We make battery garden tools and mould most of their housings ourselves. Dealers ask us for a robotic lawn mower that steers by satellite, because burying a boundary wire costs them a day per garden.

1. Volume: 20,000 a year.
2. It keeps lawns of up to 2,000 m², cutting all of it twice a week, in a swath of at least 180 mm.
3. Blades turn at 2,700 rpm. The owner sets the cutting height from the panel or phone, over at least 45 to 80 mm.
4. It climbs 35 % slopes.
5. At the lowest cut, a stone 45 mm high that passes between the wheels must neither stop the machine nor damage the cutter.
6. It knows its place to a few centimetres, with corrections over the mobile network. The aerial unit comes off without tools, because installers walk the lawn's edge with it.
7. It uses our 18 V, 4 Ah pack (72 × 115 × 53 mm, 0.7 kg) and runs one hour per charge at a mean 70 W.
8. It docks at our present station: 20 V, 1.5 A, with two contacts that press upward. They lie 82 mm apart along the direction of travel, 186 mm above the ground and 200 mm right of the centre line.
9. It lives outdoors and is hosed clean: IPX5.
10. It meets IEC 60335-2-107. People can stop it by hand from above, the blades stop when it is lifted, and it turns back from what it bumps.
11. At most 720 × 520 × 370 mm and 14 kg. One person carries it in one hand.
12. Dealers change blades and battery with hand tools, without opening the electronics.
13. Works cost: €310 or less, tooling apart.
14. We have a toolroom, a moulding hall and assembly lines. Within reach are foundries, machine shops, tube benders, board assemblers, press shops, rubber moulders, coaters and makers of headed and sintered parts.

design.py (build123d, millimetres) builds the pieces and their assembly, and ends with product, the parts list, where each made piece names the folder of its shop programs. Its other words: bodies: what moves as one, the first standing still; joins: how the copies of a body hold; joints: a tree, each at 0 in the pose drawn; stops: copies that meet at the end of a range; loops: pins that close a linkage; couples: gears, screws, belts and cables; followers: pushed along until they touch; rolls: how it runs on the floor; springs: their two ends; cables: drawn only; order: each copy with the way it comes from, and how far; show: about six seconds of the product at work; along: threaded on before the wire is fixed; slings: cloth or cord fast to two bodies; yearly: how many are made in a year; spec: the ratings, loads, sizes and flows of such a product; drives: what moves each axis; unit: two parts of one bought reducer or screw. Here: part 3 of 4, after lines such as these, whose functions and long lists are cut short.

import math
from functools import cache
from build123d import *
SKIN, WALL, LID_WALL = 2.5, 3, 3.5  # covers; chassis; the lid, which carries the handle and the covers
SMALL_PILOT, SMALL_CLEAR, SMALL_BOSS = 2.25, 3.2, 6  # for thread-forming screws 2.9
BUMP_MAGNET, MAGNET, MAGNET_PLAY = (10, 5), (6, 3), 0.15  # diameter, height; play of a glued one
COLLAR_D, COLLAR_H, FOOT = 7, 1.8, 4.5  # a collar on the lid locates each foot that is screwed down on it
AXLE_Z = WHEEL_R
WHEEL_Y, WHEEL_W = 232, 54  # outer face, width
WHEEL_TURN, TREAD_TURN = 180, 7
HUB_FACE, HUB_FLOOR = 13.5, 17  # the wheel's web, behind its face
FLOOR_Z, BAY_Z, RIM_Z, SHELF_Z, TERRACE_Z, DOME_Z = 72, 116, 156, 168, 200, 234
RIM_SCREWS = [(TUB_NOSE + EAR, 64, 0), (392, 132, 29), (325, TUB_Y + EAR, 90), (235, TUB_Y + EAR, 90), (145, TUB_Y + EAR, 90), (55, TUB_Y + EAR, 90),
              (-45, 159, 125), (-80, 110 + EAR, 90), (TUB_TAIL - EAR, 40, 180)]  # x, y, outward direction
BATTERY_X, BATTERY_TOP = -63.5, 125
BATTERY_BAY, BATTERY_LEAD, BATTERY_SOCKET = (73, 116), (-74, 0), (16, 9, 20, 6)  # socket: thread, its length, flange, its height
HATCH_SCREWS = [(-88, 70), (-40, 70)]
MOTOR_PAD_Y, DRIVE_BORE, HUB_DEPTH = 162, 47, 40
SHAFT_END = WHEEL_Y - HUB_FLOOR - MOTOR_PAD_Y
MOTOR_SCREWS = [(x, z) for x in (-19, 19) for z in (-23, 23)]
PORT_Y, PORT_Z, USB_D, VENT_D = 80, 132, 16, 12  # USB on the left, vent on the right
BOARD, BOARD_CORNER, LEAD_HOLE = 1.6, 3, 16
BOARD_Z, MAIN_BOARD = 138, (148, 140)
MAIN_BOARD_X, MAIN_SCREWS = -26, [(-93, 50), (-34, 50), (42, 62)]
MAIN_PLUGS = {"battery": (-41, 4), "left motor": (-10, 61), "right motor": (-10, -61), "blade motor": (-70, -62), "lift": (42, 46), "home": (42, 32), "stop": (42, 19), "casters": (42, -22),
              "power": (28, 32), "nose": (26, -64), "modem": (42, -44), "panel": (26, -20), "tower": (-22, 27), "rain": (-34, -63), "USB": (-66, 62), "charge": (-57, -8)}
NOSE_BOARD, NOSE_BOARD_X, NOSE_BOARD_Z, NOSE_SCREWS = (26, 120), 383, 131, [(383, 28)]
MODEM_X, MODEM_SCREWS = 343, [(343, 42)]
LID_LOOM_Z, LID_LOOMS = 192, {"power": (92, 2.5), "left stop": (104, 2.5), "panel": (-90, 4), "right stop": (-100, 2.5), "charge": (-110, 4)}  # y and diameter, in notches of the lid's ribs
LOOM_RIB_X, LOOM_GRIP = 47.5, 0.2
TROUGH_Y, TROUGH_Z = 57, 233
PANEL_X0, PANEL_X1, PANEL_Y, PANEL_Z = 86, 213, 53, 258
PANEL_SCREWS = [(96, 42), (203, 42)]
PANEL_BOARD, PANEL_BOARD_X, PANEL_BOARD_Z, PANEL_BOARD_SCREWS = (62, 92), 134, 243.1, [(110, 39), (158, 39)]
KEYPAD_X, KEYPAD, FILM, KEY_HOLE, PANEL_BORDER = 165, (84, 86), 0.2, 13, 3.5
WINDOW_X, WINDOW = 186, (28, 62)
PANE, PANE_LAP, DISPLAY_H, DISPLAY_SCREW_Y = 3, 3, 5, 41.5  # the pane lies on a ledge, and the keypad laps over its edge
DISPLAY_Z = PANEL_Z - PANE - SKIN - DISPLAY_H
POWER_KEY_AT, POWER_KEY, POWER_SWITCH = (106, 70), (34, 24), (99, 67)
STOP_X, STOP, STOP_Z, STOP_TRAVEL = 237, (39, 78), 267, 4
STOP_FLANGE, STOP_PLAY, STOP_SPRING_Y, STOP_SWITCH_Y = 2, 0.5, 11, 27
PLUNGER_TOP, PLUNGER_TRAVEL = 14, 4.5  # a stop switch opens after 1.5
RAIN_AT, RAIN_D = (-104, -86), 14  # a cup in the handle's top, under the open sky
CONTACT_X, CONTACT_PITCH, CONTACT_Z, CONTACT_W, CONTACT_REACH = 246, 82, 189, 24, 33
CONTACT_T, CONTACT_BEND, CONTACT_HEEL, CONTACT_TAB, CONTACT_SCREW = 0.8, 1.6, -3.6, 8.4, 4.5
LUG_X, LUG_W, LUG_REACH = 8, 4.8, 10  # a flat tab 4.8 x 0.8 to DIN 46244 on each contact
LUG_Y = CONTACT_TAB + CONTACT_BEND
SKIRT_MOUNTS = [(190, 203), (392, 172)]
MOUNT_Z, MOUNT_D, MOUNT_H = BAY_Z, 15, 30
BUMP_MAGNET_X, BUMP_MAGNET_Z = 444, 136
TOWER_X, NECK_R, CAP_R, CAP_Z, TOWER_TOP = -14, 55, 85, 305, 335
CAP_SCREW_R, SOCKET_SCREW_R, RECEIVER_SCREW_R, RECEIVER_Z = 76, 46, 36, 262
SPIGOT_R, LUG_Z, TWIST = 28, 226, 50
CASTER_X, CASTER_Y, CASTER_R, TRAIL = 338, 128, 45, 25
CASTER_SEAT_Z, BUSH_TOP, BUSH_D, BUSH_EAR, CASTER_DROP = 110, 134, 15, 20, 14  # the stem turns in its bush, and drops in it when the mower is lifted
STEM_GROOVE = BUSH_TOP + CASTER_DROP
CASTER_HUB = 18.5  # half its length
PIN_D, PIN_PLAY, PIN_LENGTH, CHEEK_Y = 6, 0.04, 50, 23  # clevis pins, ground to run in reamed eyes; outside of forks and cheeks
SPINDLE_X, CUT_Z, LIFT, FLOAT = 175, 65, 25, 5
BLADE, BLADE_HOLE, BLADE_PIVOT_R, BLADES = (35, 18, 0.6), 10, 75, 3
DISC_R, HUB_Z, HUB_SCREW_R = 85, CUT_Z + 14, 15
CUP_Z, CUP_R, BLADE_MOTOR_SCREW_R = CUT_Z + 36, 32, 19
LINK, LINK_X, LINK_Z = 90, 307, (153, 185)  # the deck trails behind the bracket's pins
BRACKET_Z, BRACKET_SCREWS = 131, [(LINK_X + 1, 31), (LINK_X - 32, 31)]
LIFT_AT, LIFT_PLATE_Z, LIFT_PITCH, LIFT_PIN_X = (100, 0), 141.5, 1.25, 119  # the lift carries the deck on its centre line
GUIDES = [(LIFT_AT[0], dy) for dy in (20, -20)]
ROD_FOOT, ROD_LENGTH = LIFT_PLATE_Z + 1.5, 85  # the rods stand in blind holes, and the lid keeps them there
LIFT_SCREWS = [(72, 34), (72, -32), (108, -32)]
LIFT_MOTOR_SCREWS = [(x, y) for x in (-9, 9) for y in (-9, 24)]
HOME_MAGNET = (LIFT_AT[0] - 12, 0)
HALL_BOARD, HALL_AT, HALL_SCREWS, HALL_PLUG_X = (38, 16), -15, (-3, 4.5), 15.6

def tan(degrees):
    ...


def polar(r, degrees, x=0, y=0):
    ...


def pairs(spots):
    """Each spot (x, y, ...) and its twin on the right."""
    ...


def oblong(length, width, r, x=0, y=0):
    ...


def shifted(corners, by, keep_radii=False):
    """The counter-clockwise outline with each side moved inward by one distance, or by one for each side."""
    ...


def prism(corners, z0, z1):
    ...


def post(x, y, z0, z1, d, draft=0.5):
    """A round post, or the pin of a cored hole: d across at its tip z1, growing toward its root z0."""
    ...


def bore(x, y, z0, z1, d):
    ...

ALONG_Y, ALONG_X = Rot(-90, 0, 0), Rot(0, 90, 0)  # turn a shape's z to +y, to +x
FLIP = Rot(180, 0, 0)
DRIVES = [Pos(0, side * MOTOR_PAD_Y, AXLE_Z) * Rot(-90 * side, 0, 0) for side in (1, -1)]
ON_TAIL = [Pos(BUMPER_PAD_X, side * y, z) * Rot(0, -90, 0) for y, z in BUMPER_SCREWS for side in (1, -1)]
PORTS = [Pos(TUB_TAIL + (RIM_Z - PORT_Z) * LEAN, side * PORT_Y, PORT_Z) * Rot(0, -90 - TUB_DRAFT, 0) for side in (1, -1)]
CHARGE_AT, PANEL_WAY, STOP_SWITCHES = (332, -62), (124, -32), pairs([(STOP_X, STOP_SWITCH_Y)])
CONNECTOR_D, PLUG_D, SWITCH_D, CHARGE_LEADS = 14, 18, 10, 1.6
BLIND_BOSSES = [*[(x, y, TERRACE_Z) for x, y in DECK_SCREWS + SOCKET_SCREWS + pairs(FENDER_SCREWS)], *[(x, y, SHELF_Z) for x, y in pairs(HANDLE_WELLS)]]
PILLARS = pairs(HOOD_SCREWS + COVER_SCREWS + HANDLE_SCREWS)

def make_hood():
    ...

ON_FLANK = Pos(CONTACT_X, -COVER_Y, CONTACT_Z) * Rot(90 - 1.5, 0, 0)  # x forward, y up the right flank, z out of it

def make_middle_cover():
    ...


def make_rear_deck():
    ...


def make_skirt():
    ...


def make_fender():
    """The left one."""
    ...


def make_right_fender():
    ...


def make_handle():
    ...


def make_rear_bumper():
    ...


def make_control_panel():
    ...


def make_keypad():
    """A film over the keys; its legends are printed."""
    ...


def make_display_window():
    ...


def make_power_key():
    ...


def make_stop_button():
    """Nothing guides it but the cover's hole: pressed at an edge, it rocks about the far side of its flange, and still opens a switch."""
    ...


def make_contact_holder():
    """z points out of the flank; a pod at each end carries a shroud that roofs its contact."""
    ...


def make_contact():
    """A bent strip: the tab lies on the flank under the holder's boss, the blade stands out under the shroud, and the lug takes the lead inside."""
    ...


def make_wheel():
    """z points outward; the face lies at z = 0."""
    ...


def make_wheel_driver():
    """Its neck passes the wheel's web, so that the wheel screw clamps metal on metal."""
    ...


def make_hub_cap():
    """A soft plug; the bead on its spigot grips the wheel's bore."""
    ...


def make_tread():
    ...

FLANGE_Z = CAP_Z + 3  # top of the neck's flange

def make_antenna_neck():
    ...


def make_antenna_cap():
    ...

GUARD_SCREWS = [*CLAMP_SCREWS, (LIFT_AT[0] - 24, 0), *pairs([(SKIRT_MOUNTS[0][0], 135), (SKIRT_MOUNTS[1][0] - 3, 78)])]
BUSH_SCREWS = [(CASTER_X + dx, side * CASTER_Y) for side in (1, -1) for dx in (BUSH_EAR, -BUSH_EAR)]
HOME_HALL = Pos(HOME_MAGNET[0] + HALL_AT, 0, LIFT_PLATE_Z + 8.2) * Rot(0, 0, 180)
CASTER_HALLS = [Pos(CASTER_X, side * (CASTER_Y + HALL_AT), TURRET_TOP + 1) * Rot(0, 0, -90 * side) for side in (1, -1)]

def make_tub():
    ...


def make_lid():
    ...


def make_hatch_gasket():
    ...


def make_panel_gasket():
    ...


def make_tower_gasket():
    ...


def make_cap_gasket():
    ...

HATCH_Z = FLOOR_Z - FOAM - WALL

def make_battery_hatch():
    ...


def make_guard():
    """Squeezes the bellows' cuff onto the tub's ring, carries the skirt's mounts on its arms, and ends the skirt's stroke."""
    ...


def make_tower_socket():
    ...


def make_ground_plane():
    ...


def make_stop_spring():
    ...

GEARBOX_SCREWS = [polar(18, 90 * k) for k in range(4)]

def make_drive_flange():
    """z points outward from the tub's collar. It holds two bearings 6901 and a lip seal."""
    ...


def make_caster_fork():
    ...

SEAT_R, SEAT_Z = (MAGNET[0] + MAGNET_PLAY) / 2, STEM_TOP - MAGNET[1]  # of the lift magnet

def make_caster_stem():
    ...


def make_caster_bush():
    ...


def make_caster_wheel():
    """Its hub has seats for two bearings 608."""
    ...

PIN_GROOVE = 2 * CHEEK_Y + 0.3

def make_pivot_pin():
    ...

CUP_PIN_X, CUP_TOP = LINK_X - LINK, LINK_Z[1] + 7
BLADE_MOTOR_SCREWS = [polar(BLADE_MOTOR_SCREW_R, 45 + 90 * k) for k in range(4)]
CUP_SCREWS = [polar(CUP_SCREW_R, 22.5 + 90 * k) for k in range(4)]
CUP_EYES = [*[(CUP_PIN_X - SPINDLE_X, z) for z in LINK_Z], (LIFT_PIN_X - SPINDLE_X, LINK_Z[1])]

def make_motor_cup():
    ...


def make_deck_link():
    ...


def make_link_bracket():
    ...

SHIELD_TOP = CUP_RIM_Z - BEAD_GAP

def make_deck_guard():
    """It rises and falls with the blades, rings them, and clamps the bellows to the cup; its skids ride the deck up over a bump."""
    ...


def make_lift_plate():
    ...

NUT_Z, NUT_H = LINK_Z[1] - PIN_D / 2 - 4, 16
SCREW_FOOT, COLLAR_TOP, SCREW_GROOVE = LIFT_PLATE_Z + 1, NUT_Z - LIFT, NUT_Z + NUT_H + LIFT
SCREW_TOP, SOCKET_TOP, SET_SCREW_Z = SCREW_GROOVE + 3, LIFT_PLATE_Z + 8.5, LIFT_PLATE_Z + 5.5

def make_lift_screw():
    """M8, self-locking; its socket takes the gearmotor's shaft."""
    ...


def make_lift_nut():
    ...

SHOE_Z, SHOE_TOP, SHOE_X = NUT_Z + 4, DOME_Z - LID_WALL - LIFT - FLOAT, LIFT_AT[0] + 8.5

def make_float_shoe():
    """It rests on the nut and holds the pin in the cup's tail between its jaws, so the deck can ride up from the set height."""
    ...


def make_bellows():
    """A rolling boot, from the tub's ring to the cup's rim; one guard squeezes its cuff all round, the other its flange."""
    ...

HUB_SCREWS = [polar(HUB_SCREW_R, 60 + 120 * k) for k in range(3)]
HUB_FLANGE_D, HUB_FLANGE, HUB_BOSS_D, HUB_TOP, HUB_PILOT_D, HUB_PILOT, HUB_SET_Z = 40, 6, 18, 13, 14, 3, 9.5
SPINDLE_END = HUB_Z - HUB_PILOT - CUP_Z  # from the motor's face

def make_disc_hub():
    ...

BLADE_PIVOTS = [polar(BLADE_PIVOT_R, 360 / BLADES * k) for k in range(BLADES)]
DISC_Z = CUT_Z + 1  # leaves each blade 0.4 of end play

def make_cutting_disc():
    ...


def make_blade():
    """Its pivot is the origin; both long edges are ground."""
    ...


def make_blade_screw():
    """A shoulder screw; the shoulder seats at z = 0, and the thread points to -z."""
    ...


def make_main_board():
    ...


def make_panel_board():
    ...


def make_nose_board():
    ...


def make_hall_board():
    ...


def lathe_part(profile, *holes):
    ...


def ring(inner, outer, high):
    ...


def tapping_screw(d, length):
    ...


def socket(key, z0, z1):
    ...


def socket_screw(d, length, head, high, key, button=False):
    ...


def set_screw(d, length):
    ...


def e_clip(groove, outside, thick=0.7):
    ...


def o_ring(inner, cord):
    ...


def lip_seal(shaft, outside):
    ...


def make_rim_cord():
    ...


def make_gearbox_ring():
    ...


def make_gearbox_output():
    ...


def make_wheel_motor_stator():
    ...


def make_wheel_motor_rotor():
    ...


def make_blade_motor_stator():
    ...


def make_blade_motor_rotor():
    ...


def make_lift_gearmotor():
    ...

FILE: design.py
def make_lift_gearmotor_shaft():
    top = SOCKET_TOP - LIFT_PLATE_Z
    return lathe_part([(0, -17.5), (3, -17.5), (3, -14), (5, -14), (5, -6), (3, -6), (3, top), (0, top)], prism(oblong(8, 2, 0, 0, -3.5), 2, top))


def make_battery():
    """Its contacts lie in a recess of its top."""
    high, (_, _, across_flange, deep) = BATTERY_TOP - FLOOR_Z, BATTERY_SOCKET
    with BuildPart() as pack:
        Box(BATTERY_BAY[0] - 1, BATTERY_BAY[1] - 1, high, align=(Align.CENTER, Align.CENTER, Align.MIN))
        fillet(pack.edges().filter_by(Axis.Z), 6)
        fillet(pack.edges().group_by(Axis.Z)[-1], 2)
        add(bore(BATTERY_LEAD[0] - BATTERY_X, BATTERY_LEAD[1], high - deep, high, across_flange + 1), mode=Mode.SUBTRACT)
    return pack.part


def make_receiver():
    with BuildPart() as unit:
        add([bore(0, 0, 0, BOARD, 90), prism(oblong(44, 44, 3), BOARD, 16), prism(oblong(36, 36, 3), 16, 24), prism(oblong(12, 8, 1), -6, 0)])
        add([bore(*polar(RECEIVER_SCREW_R, 90 * k), 0, BOARD, SMALL_CLEAR) for k in range(4)], mode=Mode.SUBTRACT)
    return unit.part


def make_modem():
    reach = MODEM_SCREWS[0][1]
    with BuildPart() as modem:
        add([prism(oblong(50, 2 * reach - 12, 3), 0, 14), prism(oblong(14, 2 * reach + 10, 3), 0, BOARD)])
        add([bore(0, side * reach, 0, BOARD, SMALL_CLEAR) for side in (1, -1)], mode=Mode.SUBTRACT)
    return modem.part


def make_display():
    """Its glass lies behind the pane's ledge, and its board has an ear at each end."""
    with BuildPart() as display:
        add([prism(shifted(oblong(*WINDOW, 1), -2.5), -BOARD, DISPLAY_H), prism(oblong(12, 2 * DISPLAY_SCREW_Y + 8, 2), -BOARD, 0)])
        add([bore(0, y, -BOARD, 0, SMALL_CLEAR) for y in (DISPLAY_SCREW_Y, -DISPLAY_SCREW_Y)], mode=Mode.SUBTRACT)
    return display.part


def wall_fitting(shank, deep, flange, high):
    """It is pushed through a wall until its flange seats at z = 0; a nut holds it."""
    return lathe_part([(0, -deep), (shank / 2, -deep), (shank / 2, 0), (flange / 2, 0), (flange / 2, high - 0.8), (flange / 2 - 0.8, high), (0, high)])


def make_stop_switch():
    with BuildPart() as switch:
        add(wall_fitting(SWITCH_D, 10, 14, 8))
        add([bore(0, 0, 6 - PLUNGER_TRAVEL, 7, 8.1), bore(0, 0, 7, 8, 6.1)], mode=Mode.SUBTRACT)
    return switch.part


def make_stop_plunger():
    return lathe_part([(0, 6), (4, 6), (4, 7), (3, 7), (3, PLUNGER_TOP), (0, PLUNGER_TOP)])


def make_charge_socket():
    with BuildPart() as connector:
        add([wall_fitting(CONNECTOR_D, 8, 20, 3), bore(0, 0, 3, 10, 8)])
    return connector.part


def make_charge_plug():
    """An angled plug; its leads leave aft."""
    with BuildPart() as plug:
        add([bore(0, 0, 3, 19, 11), bore(-14.5, 0, -14, 0, 8).moved(ALONG_X)])
        add(bore(0, 0, 3, 10, 8), mode=Mode.SUBTRACT)
    return plug.part


def make_vent():
    """An O-ring lies in the groove of its flange."""
    with BuildPart() as vent:
        add(wall_fitting(VENT_D, 7, 19, 5))
        add(ring(VENT_D, VENT_D + 5.2, 1.55), mode=Mode.SUBTRACT)
    return vent.part


def panel_nut(d, high=2.5):
    with BuildPart() as nut:
        add(socket(d + 3, 0, high))
        add(bore(0, 0, 0, high, d), mode=Mode.SUBTRACT)
    return nut.part


def make_rain_sensor():
    """Rain gathers in its cup, and bridges two pins."""
    top = TERRACE_Z - SHELF_Z
    with BuildPart() as sensor:
        add(wall_fitting(SWITCH_D, 8, RAIN_D, top))
        add(post(0, 0, top, top - 2.5, RAIN_D - 5, 20), mode=Mode.SUBTRACT)
        add([bore(x, 0, top - 2.5, top - 0.5, 2.5) for x in (-2.5, 2.5)])
    return sensor.part


def make_rubber_mount():
    return lathe_part([(2.5, 0), (MOUNT_D / 2, 0), (MOUNT_D / 2, MOUNT_H), (2.5, MOUNT_H), (2.5, MOUNT_H + 8), (0, MOUNT_H + 8), (0, 8), (2.5, 8)])


# ---------------------------------------------------------------- assembly
WHEELS = [at * Pos(0, 0, WHEEL_Y - MOTOR_PAD_Y) for at in DRIVES]
CASTERS = [Pos(x, y) for x, y in pairs([(CASTER_X, CASTER_Y)])]
CASTER_AXLES = [at * Pos(-TRAIL, 0, CASTER_R) * ALONG_Y for at in CASTERS]
# Clevis pins go in from the right: both links at the bracket, both at the cup, the cup's tail, the caster axles
PINS = [Pos(x, -CHEEK_Y, z) * ALONG_Y for x, z in [*[(LINK_X, z) for z in LINK_Z], *[(SPINDLE_X + x, z) for x, z in CUP_EYES]]] + [at * Pos(0, 0, -CHEEK_Y) for at in CASTER_AXLES]
CASTER_HUBS = [at * turn * Pos(0, 0, CASTER_HUB) for at in CASTER_AXLES for turn in (Pos(), FLIP)]
SPINDLE, TOWER, LIFT_MOTOR = Pos(SPINDLE_X), Pos(TOWER_X), Pos(*LIFT_AT, LIFT_PLATE_Z)
LIFT_TURNED = Rot(0, 0, 90)  # the set screw faces forward
BLADE_PLACES = [SPINDLE * Rot(0, 0, 360 / BLADES * k) * Pos(BLADE_PIVOT_R) for k in range(BLADES)]
CONTACTS = [ON_FLANK * Pos(side * CONTACT_PITCH / 2) for side in (1, -1)]

if __name__ == "__main__":
    screw, small_screw = tapping_screw(4.2, 13), tapping_screw(2.9, 9.5)
    m3, m4, m4_button = socket_screw(3, 8, 5.5, 3, 2.5), socket_screw(4, 10, 7, 4, 3), socket_screw(4, 8, 7.6, 2.2, 2.5, True)
    m5_button, m6_button = socket_screw(5, 10, 9.5, 2.75, 3, True), socket_screw(6, 16, 10.5, 3.3, 4, True)
    drive_outer, drive_inner, caster_outer, caster_inner = ring(15.9, 24, 6), ring(12, 15.8, 6), ring(12.6, 22, 7), ring(8, 12.5, 7)
    bump_magnet, magnet = (lathe_part([(0, 0), (d / 2, 0), (d / 2, high), (0, high)]) for d, high in (BUMP_MAGNET, MAGNET))
    clip_5, clip_6, clip_7, washer = e_clip(5, 11), e_clip(6, 12), e_clip(7, 14, 0.9), ring(6.6, 22, 2)
    axle_bush = lathe_part([(3, -7), (4, -7), (4, 0), (6, 0), (6, 1), (3, 1)])
    switch_nut, connector_nut, stop_switch, stop_plunger = panel_nut(SWITCH_D), panel_nut(CONNECTOR_D), make_stop_switch(), make_stop_plunger()
    insert_m4, insert_m5 = lathe_part([(2, -6), (2.5, -6), (2.5, 0), (2, 0)]), lathe_part([(2.5, -8), (3, -8), (3, 0), (2.5, 0)])
    gear_ring, gear_output, stator, rotor, mount = make_gearbox_ring(), make_gearbox_output(), make_wheel_motor_stator(), make_wheel_motor_rotor(), make_rubber_mount()
    wheel_seal, drive_o_ring = lip_seal(12, 26), o_ring(47, 2)
    guide_rod = lathe_part([(0, 0), (2.4, 0), (3, 0.6), (3, ROD_LENGTH - 0.6), (2.4, ROD_LENGTH), (0, ROD_LENGTH)])
    up = lambda x, y, z: Pos(x, y, z) * FLIP  # a screw that is driven upward

    assembly = Compound(children=[
        Pos() * make_tub(),  # Tub-1
        Pos() * make_lid(),  # Lid-1
        Pos() * make_rim_cord(),  # Rim seal-1
        *[up(x, y, RIM_Z - WALL) * screw for x, y, _ in pairs(RIM_SCREWS)],  # Rim screw
        Pos() * make_hood(),  # Hood-1
        Pos() * make_middle_cover(),  # Middle cover-1
        Pos() * make_rear_deck(),  # Rear deck-1
        Pos() * make_handle(),  # Handle-1
        *[up(x, y, z - WALL) * screw for x, y, z in PILLARS],  # Cover screw
        *[Pos(x, y, z + FOOT) * screw for x, y, z in BLIND_BOSSES],  # Foot screw
        Pos() * make_fender(),  # Left fender-1
        Pos() * make_right_fender(),  # Right fender-1
        Pos() * make_rear_bumper(),  # Rear bumper-1
        *[at * Pos(0, 0, WALL) * screw for at in ON_TAIL],  # Bumper screw
        Pos() * make_skirt(),  # Skirt-1
        *[up(x, y, MOUNT_Z + MOUNT_H) * insert_m5 for x, y in pairs(SKIRT_MOUNTS)],  # Skirt insert
        *[Pos(x, y, MOUNT_Z) * mount for x, y in pairs(SKIRT_MOUNTS)],  # Skirt mount
        *[up(x, y, BAY_Z - WALL) * m5_button for x, y in pairs(SKIRT_MOUNTS)],  # Mount screw
        Pos(BUMP_MAGNET_X, 0, BUMP_MAGNET_Z) * bump_magnet,  # Bump magnet-1
        Pos() * make_guard(),  # Underside guard-1
        *[up(x, y, BAY_Z - WALL) * screw for x, y in GUARD_SCREWS],  # Guard screw

        Pos() * make_control_panel(),  # Control panel-1
        *[up(x, y, DOME_Z - LID_WALL) * screw for x, y in pairs(PANEL_SCREWS)],  # Panel screw
        Pos((PANEL_X0 + PANEL_X1) / 2, 0, DOME_Z) * make_panel_gasket(),  # Panel gasket-1
        Pos(KEYPAD_X, 0, PANEL_Z) * make_keypad(),  # Keypad-1
        Pos(WINDOW_X, 0, PANEL_Z - PANE) * make_display_window(),  # Display window-1
        Pos(WINDOW_X, 0, DISPLAY_Z) * make_display(),  # Display-1
        *[up(x, y, DISPLAY_Z - BOARD) * small_screw for x, y in pairs([(WINDOW_X, DISPLAY_SCREW_Y)])],  # Display screw
        Pos(PANEL_BOARD_X, 0, PANEL_BOARD_Z) * make_panel_board(),  # Panel board-1
        *[up(x, y, PANEL_BOARD_Z) * small_screw for x, y in pairs(PANEL_BOARD_SCREWS)],  # Panel board screw
        Pos() * make_power_key(),  # Power key-1
        Pos(*POWER_SWITCH, DOME_Z) * wall_fitting(SWITCH_D, 8, 14, 14),  # Power switch-1
        *[Pos(*at, DOME_Z) * stop_switch for at in STOP_SWITCHES],  # Stop switch
        *[Pos(*at, DOME_Z) * stop_plunger for at in STOP_SWITCHES],  # Stop plunger
        *[up(*at, DOME_Z - LID_WALL) * switch_nut for at in (POWER_SWITCH, *STOP_SWITCHES)],  # Switch nut
        up(*RAIN_AT, SHELF_Z - LID_WALL) * Rot(0, 0, 30) * switch_nut,  # Switch nut-4
        Pos() * make_stop_button(),  # Stop button-1
        *[Pos(x, y, DOME_Z) * make_stop_spring() for x, y in pairs([(STOP_X, STOP_SPRING_Y)])],  # Stop spring
        *[at * make_hall_board() for at in (*CASTER_HALLS, HOME_HALL)],  # Hall board
        *[at * Pos(x, 0, BOARD) * small_screw for at in (*CASTER_HALLS, HOME_HALL) for x in HALL_SCREWS],  # Hall board screw
        ON_FLANK * make_contact_holder(),  # Contact holder-1
        *[at * make_contact() for at in CONTACTS],  # Charging contact
        *[at * up(0, CONTACT_SCREW, -SKIN) * screw for at in CONTACTS],  # Contact screw
        Pos(*RAIN_AT, SHELF_Z) * make_rain_sensor(),  # Rain sensor-1
        Pos(*CHARGE_AT, TERRACE_Z) * make_charge_socket(),  # Charge socket-1
        Pos(*CHARGE_AT, TERRACE_Z) * make_charge_plug(),  # Charge plug-1
        PORTS[0] * wall_fitting(USB_D, 12, 20, 4),  # USB port-1
        PORTS[0] * up(0, 0, -WALL) * panel_nut(USB_D),  # USB nut-1
        PORTS[1] * make_vent(),  # Vent-1
        PORTS[1] * Pos(0, 0, 0.78) * o_ring(VENT_D, 2),  # Vent O-ring-1
        PORTS[1] * up(0, 0, -WALL) * panel_nut(VENT_D),  # Vent nut-1

        TOWER * make_tower_socket(),  # Tower socket-1
        Pos(TOWER_X, 0, TERRACE_Z) * wall_fitting(CONNECTOR_D, 8, 22, 12),  # Tower connector-1
        *[up(*at, TERRACE_Z - LID_WALL) * connector_nut for at in ((TOWER_X, 0), CHARGE_AT)],  # Connector nut
        Pos(TOWER_X, 0, TROUGH_Z) * make_tower_gasket(),  # Tower gasket-1
        TOWER * make_antenna_neck(),  # Antenna neck-1
        TOWER * make_antenna_cap(),  # Antenna cap-1
        Pos(TOWER_X, 0, FLANGE_Z) * make_cap_gasket(),  # Cap gasket-1
        *[up(*polar(CAP_SCREW_R, 45 + 90 * k, TOWER_X), CAP_Z) * small_screw for k in range(4)],  # Cap screw
        Pos(TOWER_X, 0, 218.5) * wall_fitting(PLUG_D, 6.5, 22, 3),  # Tower plug-1
        up(TOWER_X, 0, 216) * panel_nut(PLUG_D),  # Plug nut-1
        Pos(TOWER_X, 0, RECEIVER_Z) * make_ground_plane(),  # Ground plane-1
        Pos(TOWER_X, 0, RECEIVER_Z + 1) * make_receiver(),  # RTK receiver-1
        *[Pos(*polar(RECEIVER_SCREW_R, 90 * k, TOWER_X), RECEIVER_Z + 1 + BOARD) * small_screw for k in range(4)],  # Receiver screw

        Pos(BATTERY_X, 0, FLOOR_Z) * make_battery(),  # Battery-1
        up(*BATTERY_LEAD, BATTERY_TOP) * wall_fitting(*BATTERY_SOCKET),  # Battery socket-1
        Pos(*BATTERY_LEAD, BATTERY_TOP + WALL) * panel_nut(BATTERY_SOCKET[0]),  # Socket nut-1
        Pos() * make_battery_hatch(),  # Battery hatch-1
        Pos(BATTERY_X, 0, HATCH_Z + WALL) * make_hatch_gasket(),  # Hatch gasket-1
        *[up(x, y, HATCH_Z) * screw for x, y in pairs(HATCH_SCREWS)],  # Hatch screw
        Pos(MAIN_BOARD_X, 0, BOARD_Z) * make_main_board(),  # Main board-1
        Pos(NOSE_BOARD_X, 0, NOSE_BOARD_Z) * make_nose_board(),  # Nose board-1

        Pos(MODEM_X, 0, NOSE_BOARD_Z) * make_modem(),  # Modem-1
        *[Pos(x, y, z + BOARD) * small_screw for spots, z in ((MAIN_SCREWS, BOARD_Z), (NOSE_SCREWS + MODEM_SCREWS, NOSE_BOARD_Z)) for x, y in pairs(spots)],  # Board screw

        *[at * make_drive_flange() for at in DRIVES],  # Drive flange
        *[at * Pos(0, 0, -0.78) * drive_o_ring for at in DRIVES],  # Flange O-ring
        *[at * Pos(x, y, WALL) * screw for at in DRIVES for x, y in MOTOR_SCREWS],  # Flange screw
        *[at * gear_ring for at in DRIVES],  # Gearbox ring
        *[at * gear_output for at in DRIVES],  # Gearbox output
        *[at * stator for at in DRIVES],  # Wheel motor stator
        *[at * rotor for at in DRIVES],  # Wheel motor rotor
        *[at * Pos(x, y, WALL) * m3 for at in DRIVES for x, y in GEARBOX_SCREWS],  # Gearbox screw
        *[at * Pos(0, 0, z) * drive_outer for at in DRIVES for z in (2, 16)],  # Wheel bearing outer ring
        *[at * Pos(0, 0, z) * drive_inner for at in DRIVES for z in (2, 16)],  # Wheel bearing inner ring
        *[at * Pos(0, 0, 22) * wheel_seal for at in DRIVES],  # Wheel shaft seal
        *[at * Rot(0, 0, WHEEL_TURN) * make_wheel() for at in WHEELS],  # Drive wheel
        *[at * Rot(0, 0, TREAD_TURN + turn) * make_tread() for at, turn in zip(WHEELS, (180, 0))],  # Tread
        *[at * make_wheel_driver() for at in WHEELS],  # Wheel driver
        *[at * Pos(0, 0, -HUB_FACE) * washer for at in WHEELS],  # Wheel washer
        *[at * Pos(0, 0, 2 - HUB_FACE) * m6_button for at in WHEELS],  # Wheel screw
        *[at * make_hub_cap() for at in WHEELS],  # Hub cap

        *[at * make_caster_stem() for at in CASTERS],  # Caster stem
        *[at * make_caster_fork() for at in CASTERS],  # Caster fork
        *[at * make_caster_wheel() for at in CASTER_AXLES],  # Caster wheel
        *[at * Pos(0, 0, -7) * caster_outer for at in CASTER_HUBS],  # Caster bearing outer ring
        *[at * Pos(0, 0, -7) * caster_inner for at in CASTER_HUBS],  # Caster bearing inner ring
        *[at * axle_bush for at in CASTER_HUBS],  # Axle bush
        *[at * make_caster_bush() for at in CASTERS],  # Caster bush
        *[up(x, y, BAY_Z - WALL) * screw for x, y in BUSH_SCREWS],  # Caster screw
        *[at * Pos(0, 0, STEM_GROOVE) * clip_7 for at in CASTERS],  # Stem clip
        *[at * Pos(0, 0, SEAT_Z) * magnet for at in CASTERS],  # Lift magnet
        *[at * make_pivot_pin() for at in PINS],  # Pivot pin
        *[at * Pos(0, 0, PIN_GROOVE) * clip_5 for at in PINS],  # Pin clip

        Pos() * make_link_bracket(),  # Link bracket-1
        *[Pos(x, y, BRACKET_Z + WALL) * screw for x, y in pairs(BRACKET_SCREWS)],  # Bracket screw
        *[Pos(CUP_PIN_X, 0, z) * ALONG_Y * make_deck_link() for z in LINK_Z],  # Deck link
        SPINDLE * make_motor_cup(),  # Motor cup-1
        SPINDLE * make_bellows(),  # Bellows-1
        SPINDLE * make_deck_guard(),  # Deck guard-1
        *[SPINDLE * up(x, y, SHIELD_TOP - SKIN) * small_screw for x, y in CUP_SCREWS],  # Deck guard screw
        SPINDLE * Pos(0, 0, CUP_Z) * make_blade_motor_stator(),  # Blade motor stator-1
        SPINDLE * Pos(0, 0, CUP_Z) * make_blade_motor_rotor(),  # Blade motor rotor-1
        *[SPINDLE * up(x, y, CUP_Z - WALL) * m4 for x, y in BLADE_MOTOR_SCREWS],  # Blade motor screw
        SPINDLE * up(0, 0, CUP_Z - WALL) * lip_seal(8, 16),  # Spindle seal-1
        SPINDLE * Pos(0, 0, HUB_Z) * make_disc_hub(),  # Disc hub-1
        SPINDLE * Pos(8.5, 0, HUB_Z + HUB_SET_Z) * ALONG_X * set_screw(4, 5),  # Hub set screw-1
        SPINDLE * up(0, 0, CUP_Z + SPINDLE_END) * ring(4.3, 12, 1),  # Hub washer-1
        SPINDLE * up(0, 0, CUP_Z + SPINDLE_END - 1) * m4_button,  # Hub screw-1
        SPINDLE * make_cutting_disc(),  # Cutting disc-1
        *[SPINDLE * up(x, y, HUB_Z - WALL) * m4_button for x, y in HUB_SCREWS],  # Disc screw
        *[at * up(0, 0, DISC_Z) * insert_m4 for at in BLADE_PLACES],  # Disc insert
        *[at * Pos(0, 0, CUT_Z) * make_blade() for at in BLADE_PLACES],  # Blade
        *[at * up(0, 0, DISC_Z) * make_blade_screw() for at in BLADE_PLACES],  # Blade screw

        Pos() * make_lift_plate(),  # Lift plate-1
        *[Pos(x, y, LIFT_PLATE_Z + WALL) * screw for x, y in LIFT_SCREWS],  # Lift plate screw
        LIFT_MOTOR * make_lift_gearmotor(),  # Lift gearmotor-1
        LIFT_MOTOR * LIFT_TURNED * make_lift_gearmotor_shaft(),  # Lift gearmotor shaft-1
        *[LIFT_MOTOR * Pos(x, y, WALL) * m3 for x, y in LIFT_MOTOR_SCREWS],  # Lift motor screw
        Pos(*LIFT_AT) * LIFT_TURNED * make_lift_screw(),  # Lift lead screw-1
        Pos(LIFT_AT[0] + 5.5, LIFT_AT[1], SET_SCREW_Z) * ALONG_X * set_screw(3, 3),  # Lift set screw-1
        Pos(*LIFT_AT, SCREW_GROOVE) * clip_6,  # Lift clip-1
        *[Pos(*at, ROD_FOOT) * guide_rod for at in GUIDES],  # Guide rod
        Pos() * make_float_shoe(),  # Float shoe-1
        Pos() * make_lift_nut(),  # Lift nut-1
        Pos(*HOME_MAGNET, SHOE_Z - MAGNET[1]) * magnet,  # Home magnet-1
    ])


# ---------------------------------------------------------------- the product
RED, DARK, BLACK, WHITE = "#c8202c plastic", "#3a3a3c plastic", "#232325 plastic", "#f2f2f2 plastic"
X, Y, Z, AFT, RIGHT, DOWN = [1, 0, 0], [0, 1, 0], [0, 0, 1], [-1, 0, 0], [0, -1, 0], [0, 0, -1]
SIDES = [("left", 1, Y), ("right", 2, RIGHT)]
FLANK_OUT = list(Plane(ON_FLANK).z_dir)


def made(name, material, finish, **more):
    return {name: {"folder": name.lower().replace(" ", "_"), "material": material, "finish": finish, **more}}


def standard(size, *names, **more):
    return {name: {"bought": size, **more} for name in names}


def unit(name, what, grams, finish="black plastic", material="ABS", **more):
    return {name: {"bought": what, "grams": grams, "finish": finish, "material": material, **more}}


def tapped(d, pitch, spots, z0, z1, male=False):
    return [{"male": male, "d": d, "pitch": pitch, "from": [x, y, z0], "to": [x, y, z1]} for x, y in spots]


def fitting(name, what, grams, nut, d, pitch, deep):
    """A unit that is held in a wall by its nut."""
    return {**unit(name, what, grams, threads=tapped(d, pitch, [(0, 0)], 0, -deep, True)),
            **unit(nut, f"panel nut M{d} x {pitch}", round(d / 7, 1), "nickel", "brass", threads=tapped(d, pitch, [(0, 0)], 0, 2.5))}


def copies(name, *numbers):
    return [f"{name}-{n}" for n in numbers]


def run(name, last, first=1):
    return copies(name, *range(first, last + 1))


def put(what, way=None, travel=30, **more):
    return {"put": [what] if isinstance(what, str) else what, **({"from": way, "travel": travel} if way else {}), **more}


def group(name, *steps):
    return {"group": name, "steps": list(steps)}


def hinge(name, on, moves, at, axis, **more):
    return {"name": name, "type": "hinge", "on": on, "moves": moves, "at": list(at), "axis": axis, **more}


def loom(d, *corners, finish="black rubber", body="chassis"):
    """A cable along straight runs, bent at 3.2 diameters; a fourth value names the body that holds a corner."""
    spots, bodies = [Vector(c[:3]) for c in corners], [(*c, body)[3] for c in corners]
    ways = [(b - a).normalized() for a, b in zip(spots, spots[1:])]
    through = [(bodies[0], spots[0], ways[0])]
    for on, here, a, b in zip(bodies[1:], spots[1:], ways, ways[1:]):
        reach = 3.2 * d * tan(a.get_angle(b) / 2)
        if (here - a * reach - through[-1][1]).dot(a) > 1:
            through.append((on, here - a * reach, a))
        through.append((on, here + b * reach, b))
    if (spots[-1] - through[-1][1]).dot(ways[-1]) < 1:
        through.pop()
    through.append((bodies[-1], spots[-1], ways[-1]))
    return {"d": d, "finish": finish, "through": [[on, [round(v, 1) for v in at], [round(v, 3) for v in way]] for on, at, way in through]}


def from_plug(name, z):
    """The first two corners of a cable that rises from a plug of the main board."""
    return (*MAIN_PLUGS[name], BOARD_Z + BOARD + 0.4), (*MAIN_PLUGS[name], z)


GEARMOTOR = "brushless planetary gearbox motor 42 mm, 18 V 30 W, 100:1, with Hall sensor encoder"
BLADE_MOTOR = "brushless motor 57 mm, 18 V 50 W, 2700 rpm, sealed ball bearings 608, with Hall sensor encoder"
LIFT_GEARMOTOR = "worm gear motor 18 V 3 W, 150 rpm, 0.15 N m, with encoder and suppression capacitors"
STOP_SWITCH = "sealed push switch, normally closed, 24 V 0.1 A, opens after 1.5 of 4.5 mm"
LIFT_TURN = 360 * LIFT / LIFT_PITCH
SWING = [math.degrees(math.asin(rise / LINK)) for rise in (-LIFT, LIFT + FLOAT)]

PIECES = {
    **made("Tub", "PP-GF30", DARK), **made("Lid", "PP-GF30", DARK), **made("Hood", "ASA", WHITE), **made("Middle cover", "ASA", DARK), **made("Rear deck", "ASA", RED),
    **made("Skirt", "ASA", RED), **made("Left fender", "ASA", DARK), **made("Right fender", "ASA", DARK), **made("Handle", "PP-GF30", DARK),
    **made("Rear bumper", "PP-GF30", DARK), **made("Underside guard", "PP-GF30", BLACK), **made("Battery hatch", "PA6-GF30", BLACK),
    **made("Control panel", "ASA", DARK), **made("Keypad", "PET", "#2c2c2e plastic"), **made("Display window", "PC", "clear"), **made("Power key", "silicone", "#47474a rubber"),
    **made("Stop button", "ASA", RED), **made("Stop spring", "stainless steel 304", "stainless steel"),
    **made("Contact holder", "ASA", RED), **made("Charging contact", "phosphor bronze", "nickel"),
    **made("Antenna cap", "ASA", WHITE), **made("Antenna neck", "ASA", DARK), **made("Tower socket", "PA6-GF30", BLACK), **made("Ground plane", "aluminium 5052-H32", "aluminium"),
    **{k: v for name in ("Hatch gasket", "Panel gasket", "Tower gasket", "Cap gasket") for k, v in made(name, "foam", "black rubber").items()},
    **made("Drive wheel", "PP-GF30", DARK), **made("Tread", "TPE", "#c8202c rubber"), **made("Hub cap", "TPE", DARK), **made("Wheel driver", "sintered stainless steel", "stainless steel"),
    **made("Drive flange", "PA6-GF30", BLACK),
    **made("Caster fork", "PA6-GF30", BLACK), **made("Caster wheel", "PP-GF30", BLACK), **made("Caster stem", "stainless steel 304", "stainless steel"),
    **made("Pivot pin", "stainless steel 304", "stainless steel"), **made("Caster bush", "acetal (POM)", "black plastic"), **made("Deck guard", "PP-GF30", BLACK),
    **made("Motor cup", "PA6-GF30", BLACK), **made("Deck link", "acetal (POM)", "white plastic"), **made("Link bracket", "PA6-GF30", BLACK), **made("Bellows", "rubber EPDM", "black rubber"),
    **made("Lift plate", "PA6-GF30", BLACK), **made("Float shoe", "acetal (POM)", "white plastic"), **made("Lift nut", "acetal (POM)", "white plastic", threads=tapped(8, LIFT_PITCH, [LIFT_AT], NUT_Z, NUT_Z + NUT_H)),
    **made("Lift lead screw", "stainless steel 304", "stainless steel", threads=tapped(8, LIFT_PITCH, [(0, 0)], COLLAR_TOP + 2, SCREW_TOP, True)),
    **made("Disc hub", "aluminium 6061-T6", "aluminium"), **made("Cutting disc", "PA6-GF30", BLACK), **made("Blade", "stainless steel 420", "stainless steel"),
    **made("Blade screw", "stainless steel 304", "stainless steel"),
    **{k: v for name in ("Main board", "Panel board", "Nose board", "Hall board") for k, v in made(name, "FR4", "green plastic").items()},

    **standard("TAPPING 4.2x13", "Rim screw", "Cover screw", "Foot screw", "Panel screw", "Bumper screw", "Guard screw", "Caster screw", "Contact screw", "Hatch screw", "Flange screw", "Bracket screw",
               "Lift plate screw", finish="stainless steel"),
    **standard("TAPPING 2.9x9.5", "Panel board screw", "Display screw", "Hall board screw", "Deck guard screw", "Cap screw", "Receiver screw", "Board screw", finish="stainless steel"),
    **standard("ISO4762 M3x8", "Gearbox screw", "Lift motor screw", finish="stainless steel"), **standard("ISO4762 M4x10", "Blade motor screw", finish="stainless steel"),
    **standard("ISO7380 M4x8", "Disc screw", "Hub screw", finish="stainless steel"), **standard("ISO7380 M5x10", "Mount screw", finish="stainless steel"),
    **standard("ISO7380 M6x16", "Wheel screw", finish="stainless steel"),
    **standard("ISO4026 M4x5", "Hub set screw"), **standard("ISO4026 M3x3", "Lift set screw"), **standard(f"ISO2338 6x{ROD_LENGTH}", "Guide rod"),
    **standard("INSERT M4x6", "Disc insert"), **standard("INSERT M5x8", "Skirt insert"), **standard("DIN6799 6", "Lift clip"),
    **standard("DIN6799 5", "Pin clip", finish="stainless steel"), **standard("DIN6799 7", "Stem clip", finish="stainless steel"),
    **standard("BEARING 6901-2RS", "Wheel bearing outer ring", "Wheel bearing inner ring"), **standard("BEARING 608-2RS", "Caster bearing outer ring", "Caster bearing inner ring"),
    **standard("MAGNET 10x5", "Bump magnet"), **standard("MAGNET 6x3", "Home magnet", "Lift magnet"), **standard("ORING 47x2", "Flange O-ring"), **standard("ORING 12x2", "Vent O-ring"),

    **unit("Gearbox ring", GEARMOTOR, 210, "steel", "steel", threads=tapped(3, 0.5, GEARBOX_SCREWS, 0, -7)),
    **unit("Gearbox output", GEARMOTOR, 230, "steel", "steel", threads=tapped(6, 1, [(0, 0)], SHAFT_END, SHAFT_END - 16)),
    **unit("Wheel motor stator", GEARMOTOR, 210, "blackened steel", "steel"), **unit("Wheel motor rotor", GEARMOTOR, 100, "steel", "steel"),
    **unit("Blade motor stator", BLADE_MOTOR, 400, "aluminium", "aluminium", threads=tapped(4, 0.7, BLADE_MOTOR_SCREWS, 0, 8)),
    **unit("Blade motor rotor", BLADE_MOTOR, 170, "steel", "stainless steel", threads=tapped(4, 0.7, [(0, 0)], SPINDLE_END, SPINDLE_END + 10)),
    **unit("Lift gearmotor", LIFT_GEARMOTOR, 152, "zinc steel", "steel", threads=tapped(3, 0.5, LIFT_MOTOR_SCREWS, 0, -6)), **unit("Lift gearmotor shaft", LIFT_GEARMOTOR, 8, "steel", "steel"),
    **unit("Battery", "lithium-ion battery pack 18 V 4 Ah (5S2P) with protection board, thermistor and fuse", 700),
    **unit("RTK receiver", "RTK GNSS receiver with stacked patch antenna, 90 x 24 mm, 5 V 1 W", 170, "#c9b98f plastic", "ceramic"),
    **unit("Modem", "4G cellular modem with antenna, 5 V 2 W", 55), **unit("Display", "LCD module 128 x 64, 3.3 V 0.1 W", 18, "#e6ebe6 plastic", "glass"),
    **fitting("Power switch", "sealed push switch 24 V 0.1 A", 5, "Switch nut", SWITCH_D, 0.75, 8), **fitting("Rain sensor", "sealed rain sensor with a cup and two stainless pins", 8, "Switch nut", SWITCH_D, 0.75, 8),
    **fitting("Stop switch", STOP_SWITCH, 5, "Switch nut", SWITCH_D, 0.75, 10), **unit("Stop plunger", STOP_SWITCH, 0.5),
    **unit("Charge socket", "sealed panel socket M8, 2 poles, 4 A", 7, threads=tapped(CONNECTOR_D, 1, [(0, 0)], 0, -8, True) + tapped(8, 1, [(0, 0)], 3, 10, True)),
    **unit("Charge plug", "sealed angled plug M8 with coupling nut, 2 poles, 4 A", 5, threads=tapped(8, 1, [(0, 0)], 3, 10)),
    **fitting("USB port", "sealed USB socket 5 V with rubber cap", 9, "USB nut", USB_D, 1, 12), **fitting("Vent", "screw-in membrane vent M12", 2, "Vent nut", VENT_D, 1, 7),
    **fitting("Tower connector", "sealed spring-pin connector, 4 poles, 2 A", 8, "Connector nut", CONNECTOR_D, 1, 8),
    **fitting("Tower plug", "sealed ring-contact plug, 4 poles, 2 A", 6, "Plug nut", PLUG_D, 1, 6.5),
    **fitting("Battery socket", "sealed blind-mate socket, 3 poles, 15 A", 9, "Socket nut", BATTERY_SOCKET[0], 1, BATTERY_SOCKET[1]),
    **unit("Hub washer", "large washer ISO 7093 M4", 0.8, "stainless steel", "stainless steel"), **unit("Wheel washer", "extra large washer ISO 7094 M6", 5.5, "stainless steel", "stainless steel"),
    **unit("Axle bush", "flanged bush 6 x 8 x 8, flange 12 x 1", 0.3, "grey plastic", "acetal (POM)"),
    **unit("Rim seal", "silicone sealing cord 3 mm, joined to a ring", 13, "grey rubber", "silicone"),
    **unit("Wheel shaft seal", "radial shaft seal 12 x 26 x 5", 3, "black rubber", "rubber NBR"), **unit("Spindle seal", "radial shaft seal 8 x 16 x 5", 1.5, "black rubber", "rubber NBR"),
    **unit("Skirt mount", "rubber buffer 15 x 30, M5 stud and M5 thread", 11, "black rubber", "rubber EPDM",
           threads=tapped(5, 0.8, [(0, 0)], 0, 8) + tapped(5, 0.8, [(0, 0)], MOUNT_H, MOUNT_H + 8, True)),
}

# The skirt gives on its rubber mounts, and the keys flex; they count as chassis. Each clevis pin turns freely in both its eyes
BODIES = {
    "chassis": ["Tub-1"],
    **{f"{side} wheel": [f"{name}-{n}" for name in ("Drive wheel", "Tread", "Wheel driver", "Gearbox output", "Wheel washer", "Wheel screw", "Hub cap")] + run("Wheel bearing inner ring", 2 * n, 2 * n - 1) for side, n, _ in SIDES},
    **{f"{side} rotor": [f"Wheel motor rotor-{n}"] for side, n, _ in SIDES},
    **{f"{side} caster": [*[f"{name}-{n}" for name in ("Caster fork", "Caster stem", "Stem clip", "Lift magnet")], f"Pivot pin-{n + 5}", f"Pin clip-{n + 5}",
                          *run("Caster bearing inner ring", 2 * n, 2 * n - 1), *run("Axle bush", 2 * n, 2 * n - 1)] for side, n, _ in SIDES},
    **{f"{side} caster wheel": [f"Caster wheel-{n}", *run("Caster bearing outer ring", 2 * n, 2 * n - 1)] for side, n, _ in SIDES},
    "lead screw": ["Lift lead screw-1", "Lift set screw-1", "Lift gearmotor shaft-1", "Lift clip-1"],
    "lift nut": ["Lift nut-1", "Home magnet-1"],
    "float shoe": ["Float shoe-1"],
    "upper link": ["Deck link-2"],
    "lower link": ["Deck link-1"],
    "deck": ["Motor cup-1", "Bellows-1", "Blade motor stator-1", *run("Blade motor screw", 4), "Spindle seal-1", "Deck guard-1", *run("Deck guard screw", 4), *run("Pivot pin", 5, 3), *run("Pin clip", 5, 3)],
    "disc": ["Cutting disc-1", "Blade motor rotor-1", "Disc hub-1", "Hub set screw-1", "Hub washer-1", "Hub screw-1", *run("Disc screw", 3), *run("Disc insert", BLADES), *run("Blade screw", BLADES)],
    **{f"blade {n}": [f"Blade-{n}"] for n in range(1, BLADES + 1)},
    "stop button": ["Stop button-1"],
    **{f"{side} plunger": [f"Stop plunger-{n}"] for side, n, _ in SIDES},
    "tower": ["Antenna neck-1", "Antenna cap-1", "Cap gasket-1", *run("Cap screw", 4), "Tower plug-1", "Plug nut-1", "Ground plane-1", "RTK receiver-1", *run("Receiver screw", 4)],
}

JOINS = [
    *[[a, b, "press"] for _, n, _ in SIDES for a, b in (
        (f"Hub cap-{n}", f"Drive wheel-{n}"), (f"Wheel shaft seal-{n}", f"Drive flange-{n}"), (f"Caster stem-{n}", f"Caster fork-{n}"), (f"Guide rod-{n}", "Lift plate-1"),
        *[pair for k in (2 * n - 1, 2 * n) for pair in ((f"Wheel bearing outer ring-{k}", f"Drive flange-{n}"), (f"Caster bearing outer ring-{k}", f"Caster wheel-{n}"),
                                                        (f"Axle bush-{k}", f"Caster bearing inner ring-{k}"))])],
    *[[f"{a}-1", f"{b}-1", "press"] for a, b in (("Home magnet", "Lift nut"), ("Spindle seal", "Motor cup"))],
    # the inner rings are a light push fit on their shafts
    *[[f"Wheel bearing inner ring-{k}", f"Gearbox output-{n}", "press"] for _, n, _ in SIDES for k in (2 * n - 1, 2 * n)],
    # the inserts are knurled and set with heat
    *[[insert, "Skirt-1", "press"] for insert in run("Skirt insert", 4)], *[[insert, "Cutting disc-1", "press"] for insert in run("Disc insert", BLADES)],
    *[[f"{a}-{n}", f"{b}-{n}", "overmould"] for _, n, _ in SIDES for a, b in (("Drive wheel", "Wheel driver"), ("Tread", "Drive wheel"))],
    ["Bump magnet-1", "Skirt-1", "glue"], *[[f"Lift magnet-{n}", f"Caster stem-{n}", "glue"] for _, n, _ in SIDES],
    # adhesive film
    *[[f"{a}-1", f"{b}-1", "glue"] for a, b in (("Keypad", "Control panel"), ("Display window", "Control panel"), ("Tower gasket", "Rear deck"),
                                                ("Cap gasket", "Antenna neck"), ("Hatch gasket", "Battery hatch"), ("Panel gasket", "Control panel"))],
    # flange sealant round the screws that pass a wet wall; the screws carry the load, and the faces come apart
    *[[f"Gearbox ring-{n}", f"Drive flange-{n}", "glue"] for _, n, _ in SIDES], ["Blade motor stator-1", "Motor cup-1", "glue"],
    # thread locker on the machine screws, which a key undoes
    *[[screw, holder, "glue"] for holder, screws in {
        "Disc hub-1": ["Hub set screw-1", *run("Disc screw", 3)], "Blade motor rotor-1": ["Hub screw-1"], "Blade motor stator-1": run("Blade motor screw", 4),
        "Lift lead screw-1": ["Lift set screw-1"], "Lift gearmotor-1": run("Lift motor screw", 4),
        **{f"Gearbox output-{n}": [f"Wheel screw-{n}"] for _, n, _ in SIDES}, **{f"Gearbox ring-{n}": run("Gearbox screw", 4 * n, 4 * n - 3) for _, n, _ in SIDES},
        **{f"Disc insert-{n}": [f"Blade screw-{n}"] for n in range(1, BLADES + 1)}, **{f"Skirt mount-{n}": [f"Mount screw-{n}"] for n in range(1, 5)}}.items() for screw in screws],
]

JOINTS = [
    *[joint for side, n, out in SIDES for joint in (
        hinge(f"{side} wheel", "chassis", f"{side} wheel", (0, out[1] * MOTOR_PAD_Y, AXLE_Z), Y),
        hinge(f"{side} rotor", "chassis", f"{side} rotor", (0, out[1] * (MOTOR_PAD_Y - 74), AXLE_Z), Y),
        {"name": f"{side} swivel", "type": "turn-slide", "on": "chassis", "moves": f"{side} caster", "at": [CASTER_X, out[1] * CASTER_Y, CASTER_SEAT_Z], "axis": DOWN,
         "range": [0, CASTER_DROP], "lifted": True, "holds_by": "load"},
        {"name": f"{side} stop switch", "type": "slide", "on": "chassis", "moves": f"{side} plunger", "at": [STOP_X, out[1] * STOP_SWITCH_Y, DOME_Z], "axis": DOWN, "range": [0, PLUNGER_TRAVEL]},
        hinge(f"{side} caster wheel", f"{side} caster", f"{side} caster wheel", (CASTER_X - TRAIL, out[1] * CASTER_Y, CASTER_R), Y))],
    hinge("lift drive", "chassis", "lead screw", (*LIFT_AT, LIFT_PLATE_Z), DOWN, range=[-LIFT_TURN, LIFT_TURN]),
    {"name": "cut height", "type": "slide", "on": "chassis", "moves": "lift nut", "at": [*LIFT_AT, NUT_Z], "axis": Z, "range": [-LIFT, LIFT]},  # 40 to 90 above the ground
    # a bump under the skids lifts the deck until the shoe meets the lid, by 55 at the lowest cut and 5 at the highest, and it falls back
    {"name": "deck float", "type": "slide", "on": "lift nut", "moves": "float shoe", "at": [*LIFT_AT, SHOE_Z], "axis": Z, "range": [0, LIFT + FLOAT], "holds_by": "load"},
    hinge("upper link", "chassis", "upper link", (LINK_X, 0, LINK_Z[1]), Y, range=SWING),
    hinge("deck level", "upper link", "deck", (CUP_PIN_X, 0, LINK_Z[1]), RIGHT, range=SWING),
    hinge("lower link", "chassis", "lower link", (LINK_X, 0, LINK_Z[0]), Y, range=SWING),
    hinge("spindle", "deck", "disc", (SPINDLE_X, 0, CUP_Z), Z),
    *[hinge(f"blade {n}", "disc", f"blade {n}", (x + SPINDLE_X, y, CUT_Z), Z) for n, (x, y) in enumerate(BLADE_PIVOTS, 1)],
    {"name": "stop", "type": "slide", "on": "chassis", "moves": "stop button", "at": [STOP_X, 0, STOP_Z], "axis": DOWN, "range": [0, STOP_TRAVEL]},
    hinge("tower twist", "chassis", "tower", (TOWER_X, 0, LUG_Z), Z, range=[0, TWIST], holds_by=["Tower gasket-1", "Antenna neck-1"]),  # at the far end it lifts off
]

ORDER = [
    put("Tub-1"),
    put("USB port-1", list(Plane(PORTS[0]).z_dir)), put("Vent O-ring-1", list(Plane(PORTS[1]).z_dir)), put("Vent-1", list(Plane(PORTS[1]).z_dir)),
    put(["USB nut-1", "Vent nut-1"], list(-Plane(PORTS[0]).z_dir), 12), put("Battery socket-1", DOWN, 70), put("Socket nut-1", Z),
    group("lift", put("Lift plate-1"), put(run("Guide rod", 2), Z), put(["Lift gearmotor-1", "Lift gearmotor shaft-1"], DOWN), put(run("Lift motor screw", 4), Z), put("Hall board-3", Z),
          put(copies("Hall board screw", 5, 6), Z), put("Lift lead screw-1", Z), put("Lift set screw-1", X),
          group("nut", put("Lift nut-1"), put("Home magnet-1", Z)), put("@nut", Z, 60), put("Lift clip-1", AFT, 15), put("Float shoe-1", Z, 60)),
    put("@lift", Z, 80), put(run("Lift plate screw", len(LIFT_SCREWS)), Z),
    group("links", put("Link bracket-1"), put(run("Deck link", 2), AFT), put(run("Pivot pin", 2), RIGHT, 60), put(run("Pin clip", 2), AFT)),
    put("@links", Z, 80), put(run("Bracket screw", 4), Z),
    group("deck", put("Motor cup-1"), put("Spindle seal-1", DOWN), put(["Blade motor stator-1", "Blade motor rotor-1"], Z, 130), put(run("Blade motor screw", 4), DOWN),
          put("Disc hub-1", DOWN), put("Hub set screw-1", X, 40), put("Hub washer-1", DOWN), put("Hub screw-1", DOWN)),
    put("@deck", Z, 160), put(run("Pivot pin", 5, 3), RIGHT, 60), put(run("Pin clip", 5, 3), AFT, 12), put("Bellows-1", DOWN, 60),
    put("Underside guard-1", DOWN, 80), put(run("Guard screw", len(GUARD_SCREWS)), DOWN), put("Deck guard-1", DOWN, 50), put(run("Deck guard screw", 4), DOWN),
    *[step for side, n, out in SIDES for step in (
        # a sleeve presses each bearing on while a bolt in the shaft's M6 end takes the force, so that none passes balls or gears; the gearbox's pilot backs the first one under the flange
        group(f"{side} drive", put([f"{name}-{n}" for name in ("Gearbox output", "Gearbox ring", "Wheel motor stator", "Wheel motor rotor")]),
              put([f"Wheel bearing {r} ring-{2 * n - 1}" for r in ("outer", "inner")], out, 60), put(f"Drive flange-{n}", out, 60), put(run("Gearbox screw", 4 * n, 4 * n - 3), out),
              put([f"Wheel bearing {r} ring-{2 * n}" for r in ("outer", "inner")], out, 45), put(f"Wheel shaft seal-{n}", out, 40), put(f"Flange O-ring-{n}", [-v for v in out], 110)),
        put(f"@{side} drive", out, 120), put(run("Flange screw", 4 * n, 4 * n - 3), out),
        group(f"{side} caster", put(f"Caster fork-{n}"), put(f"Caster stem-{n}", Z), put(f"Lift magnet-{n}", Z), put(f"Caster bush-{n}", Z, 60), put(f"Stem clip-{n}", AFT, 15)),
        put(f"@{side} caster", DOWN, 50), put(run("Caster screw", 2 * n, 2 * n - 1), DOWN),
        group(f"{side} caster wheel", put(f"Caster wheel-{n}"),
              *[step for k, way in ((2 * n - 1, Y), (2 * n, RIGHT)) for step in (put([f"Caster bearing {r} ring-{k}" for r in ("outer", "inner")], way), put(f"Axle bush-{k}", way))]),
        put(f"@{side} caster wheel", DOWN, 70), put(f"Pivot pin-{n + 5}", RIGHT, 60), put(f"Pin clip-{n + 5}", AFT))],
    put(["Main board-1", "Nose board-1", "Modem-1", *run("Hall board", 2)], Z, 60), put(run("Board screw", 10) + run("Hall board screw", 4), Z), put("Rim seal-1", Z),
    # the box is closed and tested for leaks before any cover goes on
    group("lid", put("Lid-1"), put(["Tower connector-1", "Charge socket-1", "Power switch-1", "Rain sensor-1"], Z), *[put([f"Stop switch-{n}", f"Stop plunger-{n}"], Z) for _, n, _ in SIDES],
          put(run("Switch nut", 4) + run("Connector nut", 2), DOWN),
          group("panel", put("Control panel-1"), put("Display window-1", Z), put("Keypad-1", Z), put("Display-1", DOWN), put(run("Display screw", 2), DOWN), put("Panel gasket-1", DOWN),
                put("Panel board-1", DOWN), put(run("Panel board screw", 4), DOWN)),
          put("@panel", Z, 40), put(run("Panel screw", 4), DOWN)),
    put("@lid", Z, 90), put(run("Rim screw", 2 * len(RIM_SCREWS)), DOWN, 120),
    put("Tower socket-1", Z, 50), put(run("Foot screw", 8, 5), Z), put("Handle-1", Z, 50), put(run("Foot screw", 14, 13), Z, 50), put(run("Cover screw", 10, 9), DOWN, 100),
    group("rear deck", put("Rear deck-1"), put("Tower gasket-1", Z), put("Power key-1", DOWN)), put("@rear deck", Z, 70), put(run("Foot screw", 4), Z, 50),
    group("skirt", put("Skirt-1"), put(run("Skirt insert", 4) + ["Bump magnet-1"], DOWN), put(run("Skirt mount", 4), DOWN)),
    put("@skirt", Z, 220), put(run("Mount screw", 4), DOWN), put(run("Stop spring", 2), Z), put("Stop button-1", Z),
    group("cover", put("Middle cover-1"), group("contacts", put("Contact holder-1"), put(run("Charging contact", 2), [-v for v in FLANK_OUT], 40)), put("@contacts", FLANK_OUT),
          put(run("Contact screw", 2), [-v for v in FLANK_OUT])),
    put("@cover", Z, 120), put(run("Cover screw", 8, 5), DOWN, 140), put("Charge plug-1", Z), put("Hood-1", Z, 90), put(run("Cover screw", 4), DOWN, 140),
    put(["Left fender-1", "Right fender-1"], Z, 60), put(run("Foot screw", 12, 9), Z, 50),
    put("Rear bumper-1", AFT, 50), put(run("Bumper screw", 4), AFT),
    *[step for side, n, out in SIDES for step in (
        group(f"{side} wheel", put(f"Wheel driver-{n}"), put(f"Drive wheel-{n}", out, 60), put(f"Tread-{n}", in_place="poured")),  # wheel and tread are moulded on
        put(f"@{side} wheel", out, 70), put(f"Wheel washer-{n}", out), put(f"Wheel screw-{n}", out, 40), put(f"Hub cap-{n}", out))],
    group("disc", put("Cutting disc-1"), put(run("Disc insert", BLADES), DOWN), put(run("Blade", BLADES), DOWN), put(run("Blade screw", BLADES), DOWN)),
    put("@disc", DOWN, 40), put(run("Disc screw", 3), DOWN),
    put("Battery-1", DOWN, 70), group("hatch", put("Battery hatch-1"), put("Hatch gasket-1", Z)), put("@hatch", DOWN), put(run("Hatch screw", 4), DOWN),
    group("tower", put("Antenna neck-1"), put("Tower plug-1", Z, 100), put("Plug nut-1", DOWN), put("Ground plane-1", Z, 60), put("RTK receiver-1", Z, 60), put(run("Receiver screw", 4), Z, 60),
          put("Cap gasket-1", Z), put("Antenna cap-1", Z), put(run("Cap screw", 4), DOWN)),
    put("@tower", Z, 50, turn={"at": [TOWER_X, 0, LUG_Z], "axis": Z, "angle": TWIST}),
]

# Supply rails
#   VBAT  18 V (21 V full), 4 Ah pack on a blind-mate socket, fused at 10 A on the main board; 4 A on the mean, and the controller holds the sum of all motors under 10 A.
#         A converter charges it from the station's 20 V, at 1.25 A up to 21 V. It is off until the controller allows it, and leaves the contacts dead away from the station.
#   +5V   2 A, step-down converter on the main board: modem, tower, USB, the motors' Hall sensors. The power switch or the station starts it, and the controller keeps it on.
#   +3V3  0.5 A, regulator: controller, stop circuit, inertial unit, panel, sensor boards.
# Loads
#   wheel motors, 1.7 A rated, 3.5 A peak: a three-phase bridge and a shunt each; phases and Hall sensors in one loom each, out of the motor's end
#   blade motor, 2.8 A rated, 5 A peak: a shunt, and three half bridges of 50 A, which also bear the 24 A of the shorted motor; its loom swings with the deck
#   lift gearmotor, 0.3 A: an H bridge; its encoder shares the loom. Home switch: Hall board under the nut's magnet
#   stop button: opens two switches, a loom each. Either of them, a broken lead or the watchdog clears a latch, which only a new start sets again;
#         the controller brakes, and 0.3 s later gates hold the inputs of all bridges low, whatever it does
#   lift sensors: a Hall board over each caster's magnet. A caster that drops 10, or a broken lead, stops the blades through the same gates
#   nose board: bumps from the skirt's magnet, and two sensors for the station's magnetic strip
#   panel board (keys, display), power switch, rain sensor, USB port, modem: a loom each. The tower's loom ends at its connector, and goes on from its plug
# No plug fits another socket that its loom can reach. Motor looms fork into two plugs at the board, and the casters' loom at the right sensor
LUG_TIPS = [(at * Pos(LUG_X, LUG_Y + CONTACT_T / 2, -LUG_REACH)).position for at in CONTACTS]
HALL_PLUGS = [(at * Pos(HALL_PLUG_X, 0, BOARD + 0.4)).position for at in (*CASTER_HALLS, HOME_HALL)]
SLACK_Z, CHARGE_LEAD_Z = 182, TERRACE_Z + 14.5


def lid_loom(name, way, slack, plug, **more):
    """From its part to its notches, along them to the last rib, and in a loop down to its plug."""
    y, d = LID_LOOMS[name]
    return loom(d, *way, (way[-1][0], y, LID_LOOM_Z), (LOOM_RIB_X - 15, y, LID_LOOM_Z), *[(*at, SLACK_Z) for at in slack], (*plug, SLACK_Z), (*plug, BOARD_Z + BOARD + 0.4), **more)


CABLES = [
    loom(5, (*BATTERY_LEAD, BATTERY_TOP + BATTERY_SOCKET[1]), (*BATTERY_LEAD, 168), *from_plug("battery", 168)[::-1], finish="red rubber"),
    *[loom(5, *from_plug(f"{side} motor", 170), *[(x, out[1] * y, z) for x, y, z in ((29, 82, 170), (29, 82, 127), (29, 46, 127), (-5, 46, 118), (-5, MOTOR_PAD_Y - 97, 118))]) for side, _, out in SIDES],
    loom(6, *from_plug("blade motor", 172), (-30, -92, 172), (40, -92, 172), (84, -84, 172), (SPINDLE_X, -84, 172), (SPINDLE_X, -8, 176, "deck"), (SPINDLE_X, -8, CUP_Z + 50, "deck")),
    loom(4, *from_plug("lift", 162), (LIFT_AT[0] + 4, 60, 162), (LIFT_AT[0] + 4, 60, LIFT_PLATE_Z - 0.5), finish="blue rubber"),
    loom(3.5, *from_plug("home", 170), (HALL_PLUGS[2].X, 0, 170), tuple(HALL_PLUGS[2]), finish="grey rubber"),
    loom(4, *from_plug("casters", 165), (122, -120, 165), (290, -120, 165), (CASTER_X - 2, HALL_PLUGS[1].Y, 174), tuple(HALL_PLUGS[1] - Vector(2, 0)), finish="yellow rubber"),
    loom(3, tuple(HALL_PLUGS[1] + Vector(2, 0)), (CASTER_X + 2, HALL_PLUGS[1].Y, 174), (358, -70, 174), (358, 70, 174), (CASTER_X, HALL_PLUGS[0].Y, 174), tuple(HALL_PLUGS[0]), finish="yellow rubber"),
    loom(4, *from_plug("nose", 158), (84, -108, 158), (290, -108, 158), (NOSE_BOARD_X, -40, 158), (NOSE_BOARD_X, -40, NOSE_BOARD_Z + 2), finish="grey rubber"),
    loom(4, *from_plug("modem", 158), (92, -96, 158), (262, -96, 158), (MODEM_X, -20, 160), (MODEM_X, -20, NOSE_BOARD_Z + 14)),
    lid_loom("power", [(*POWER_SWITCH, DOME_Z - 8), (*POWER_SWITCH, LID_LOOM_Z)], [(10, 78), (-40, 78), (-40, 56)], MAIN_PLUGS["power"], finish="grey rubber"),
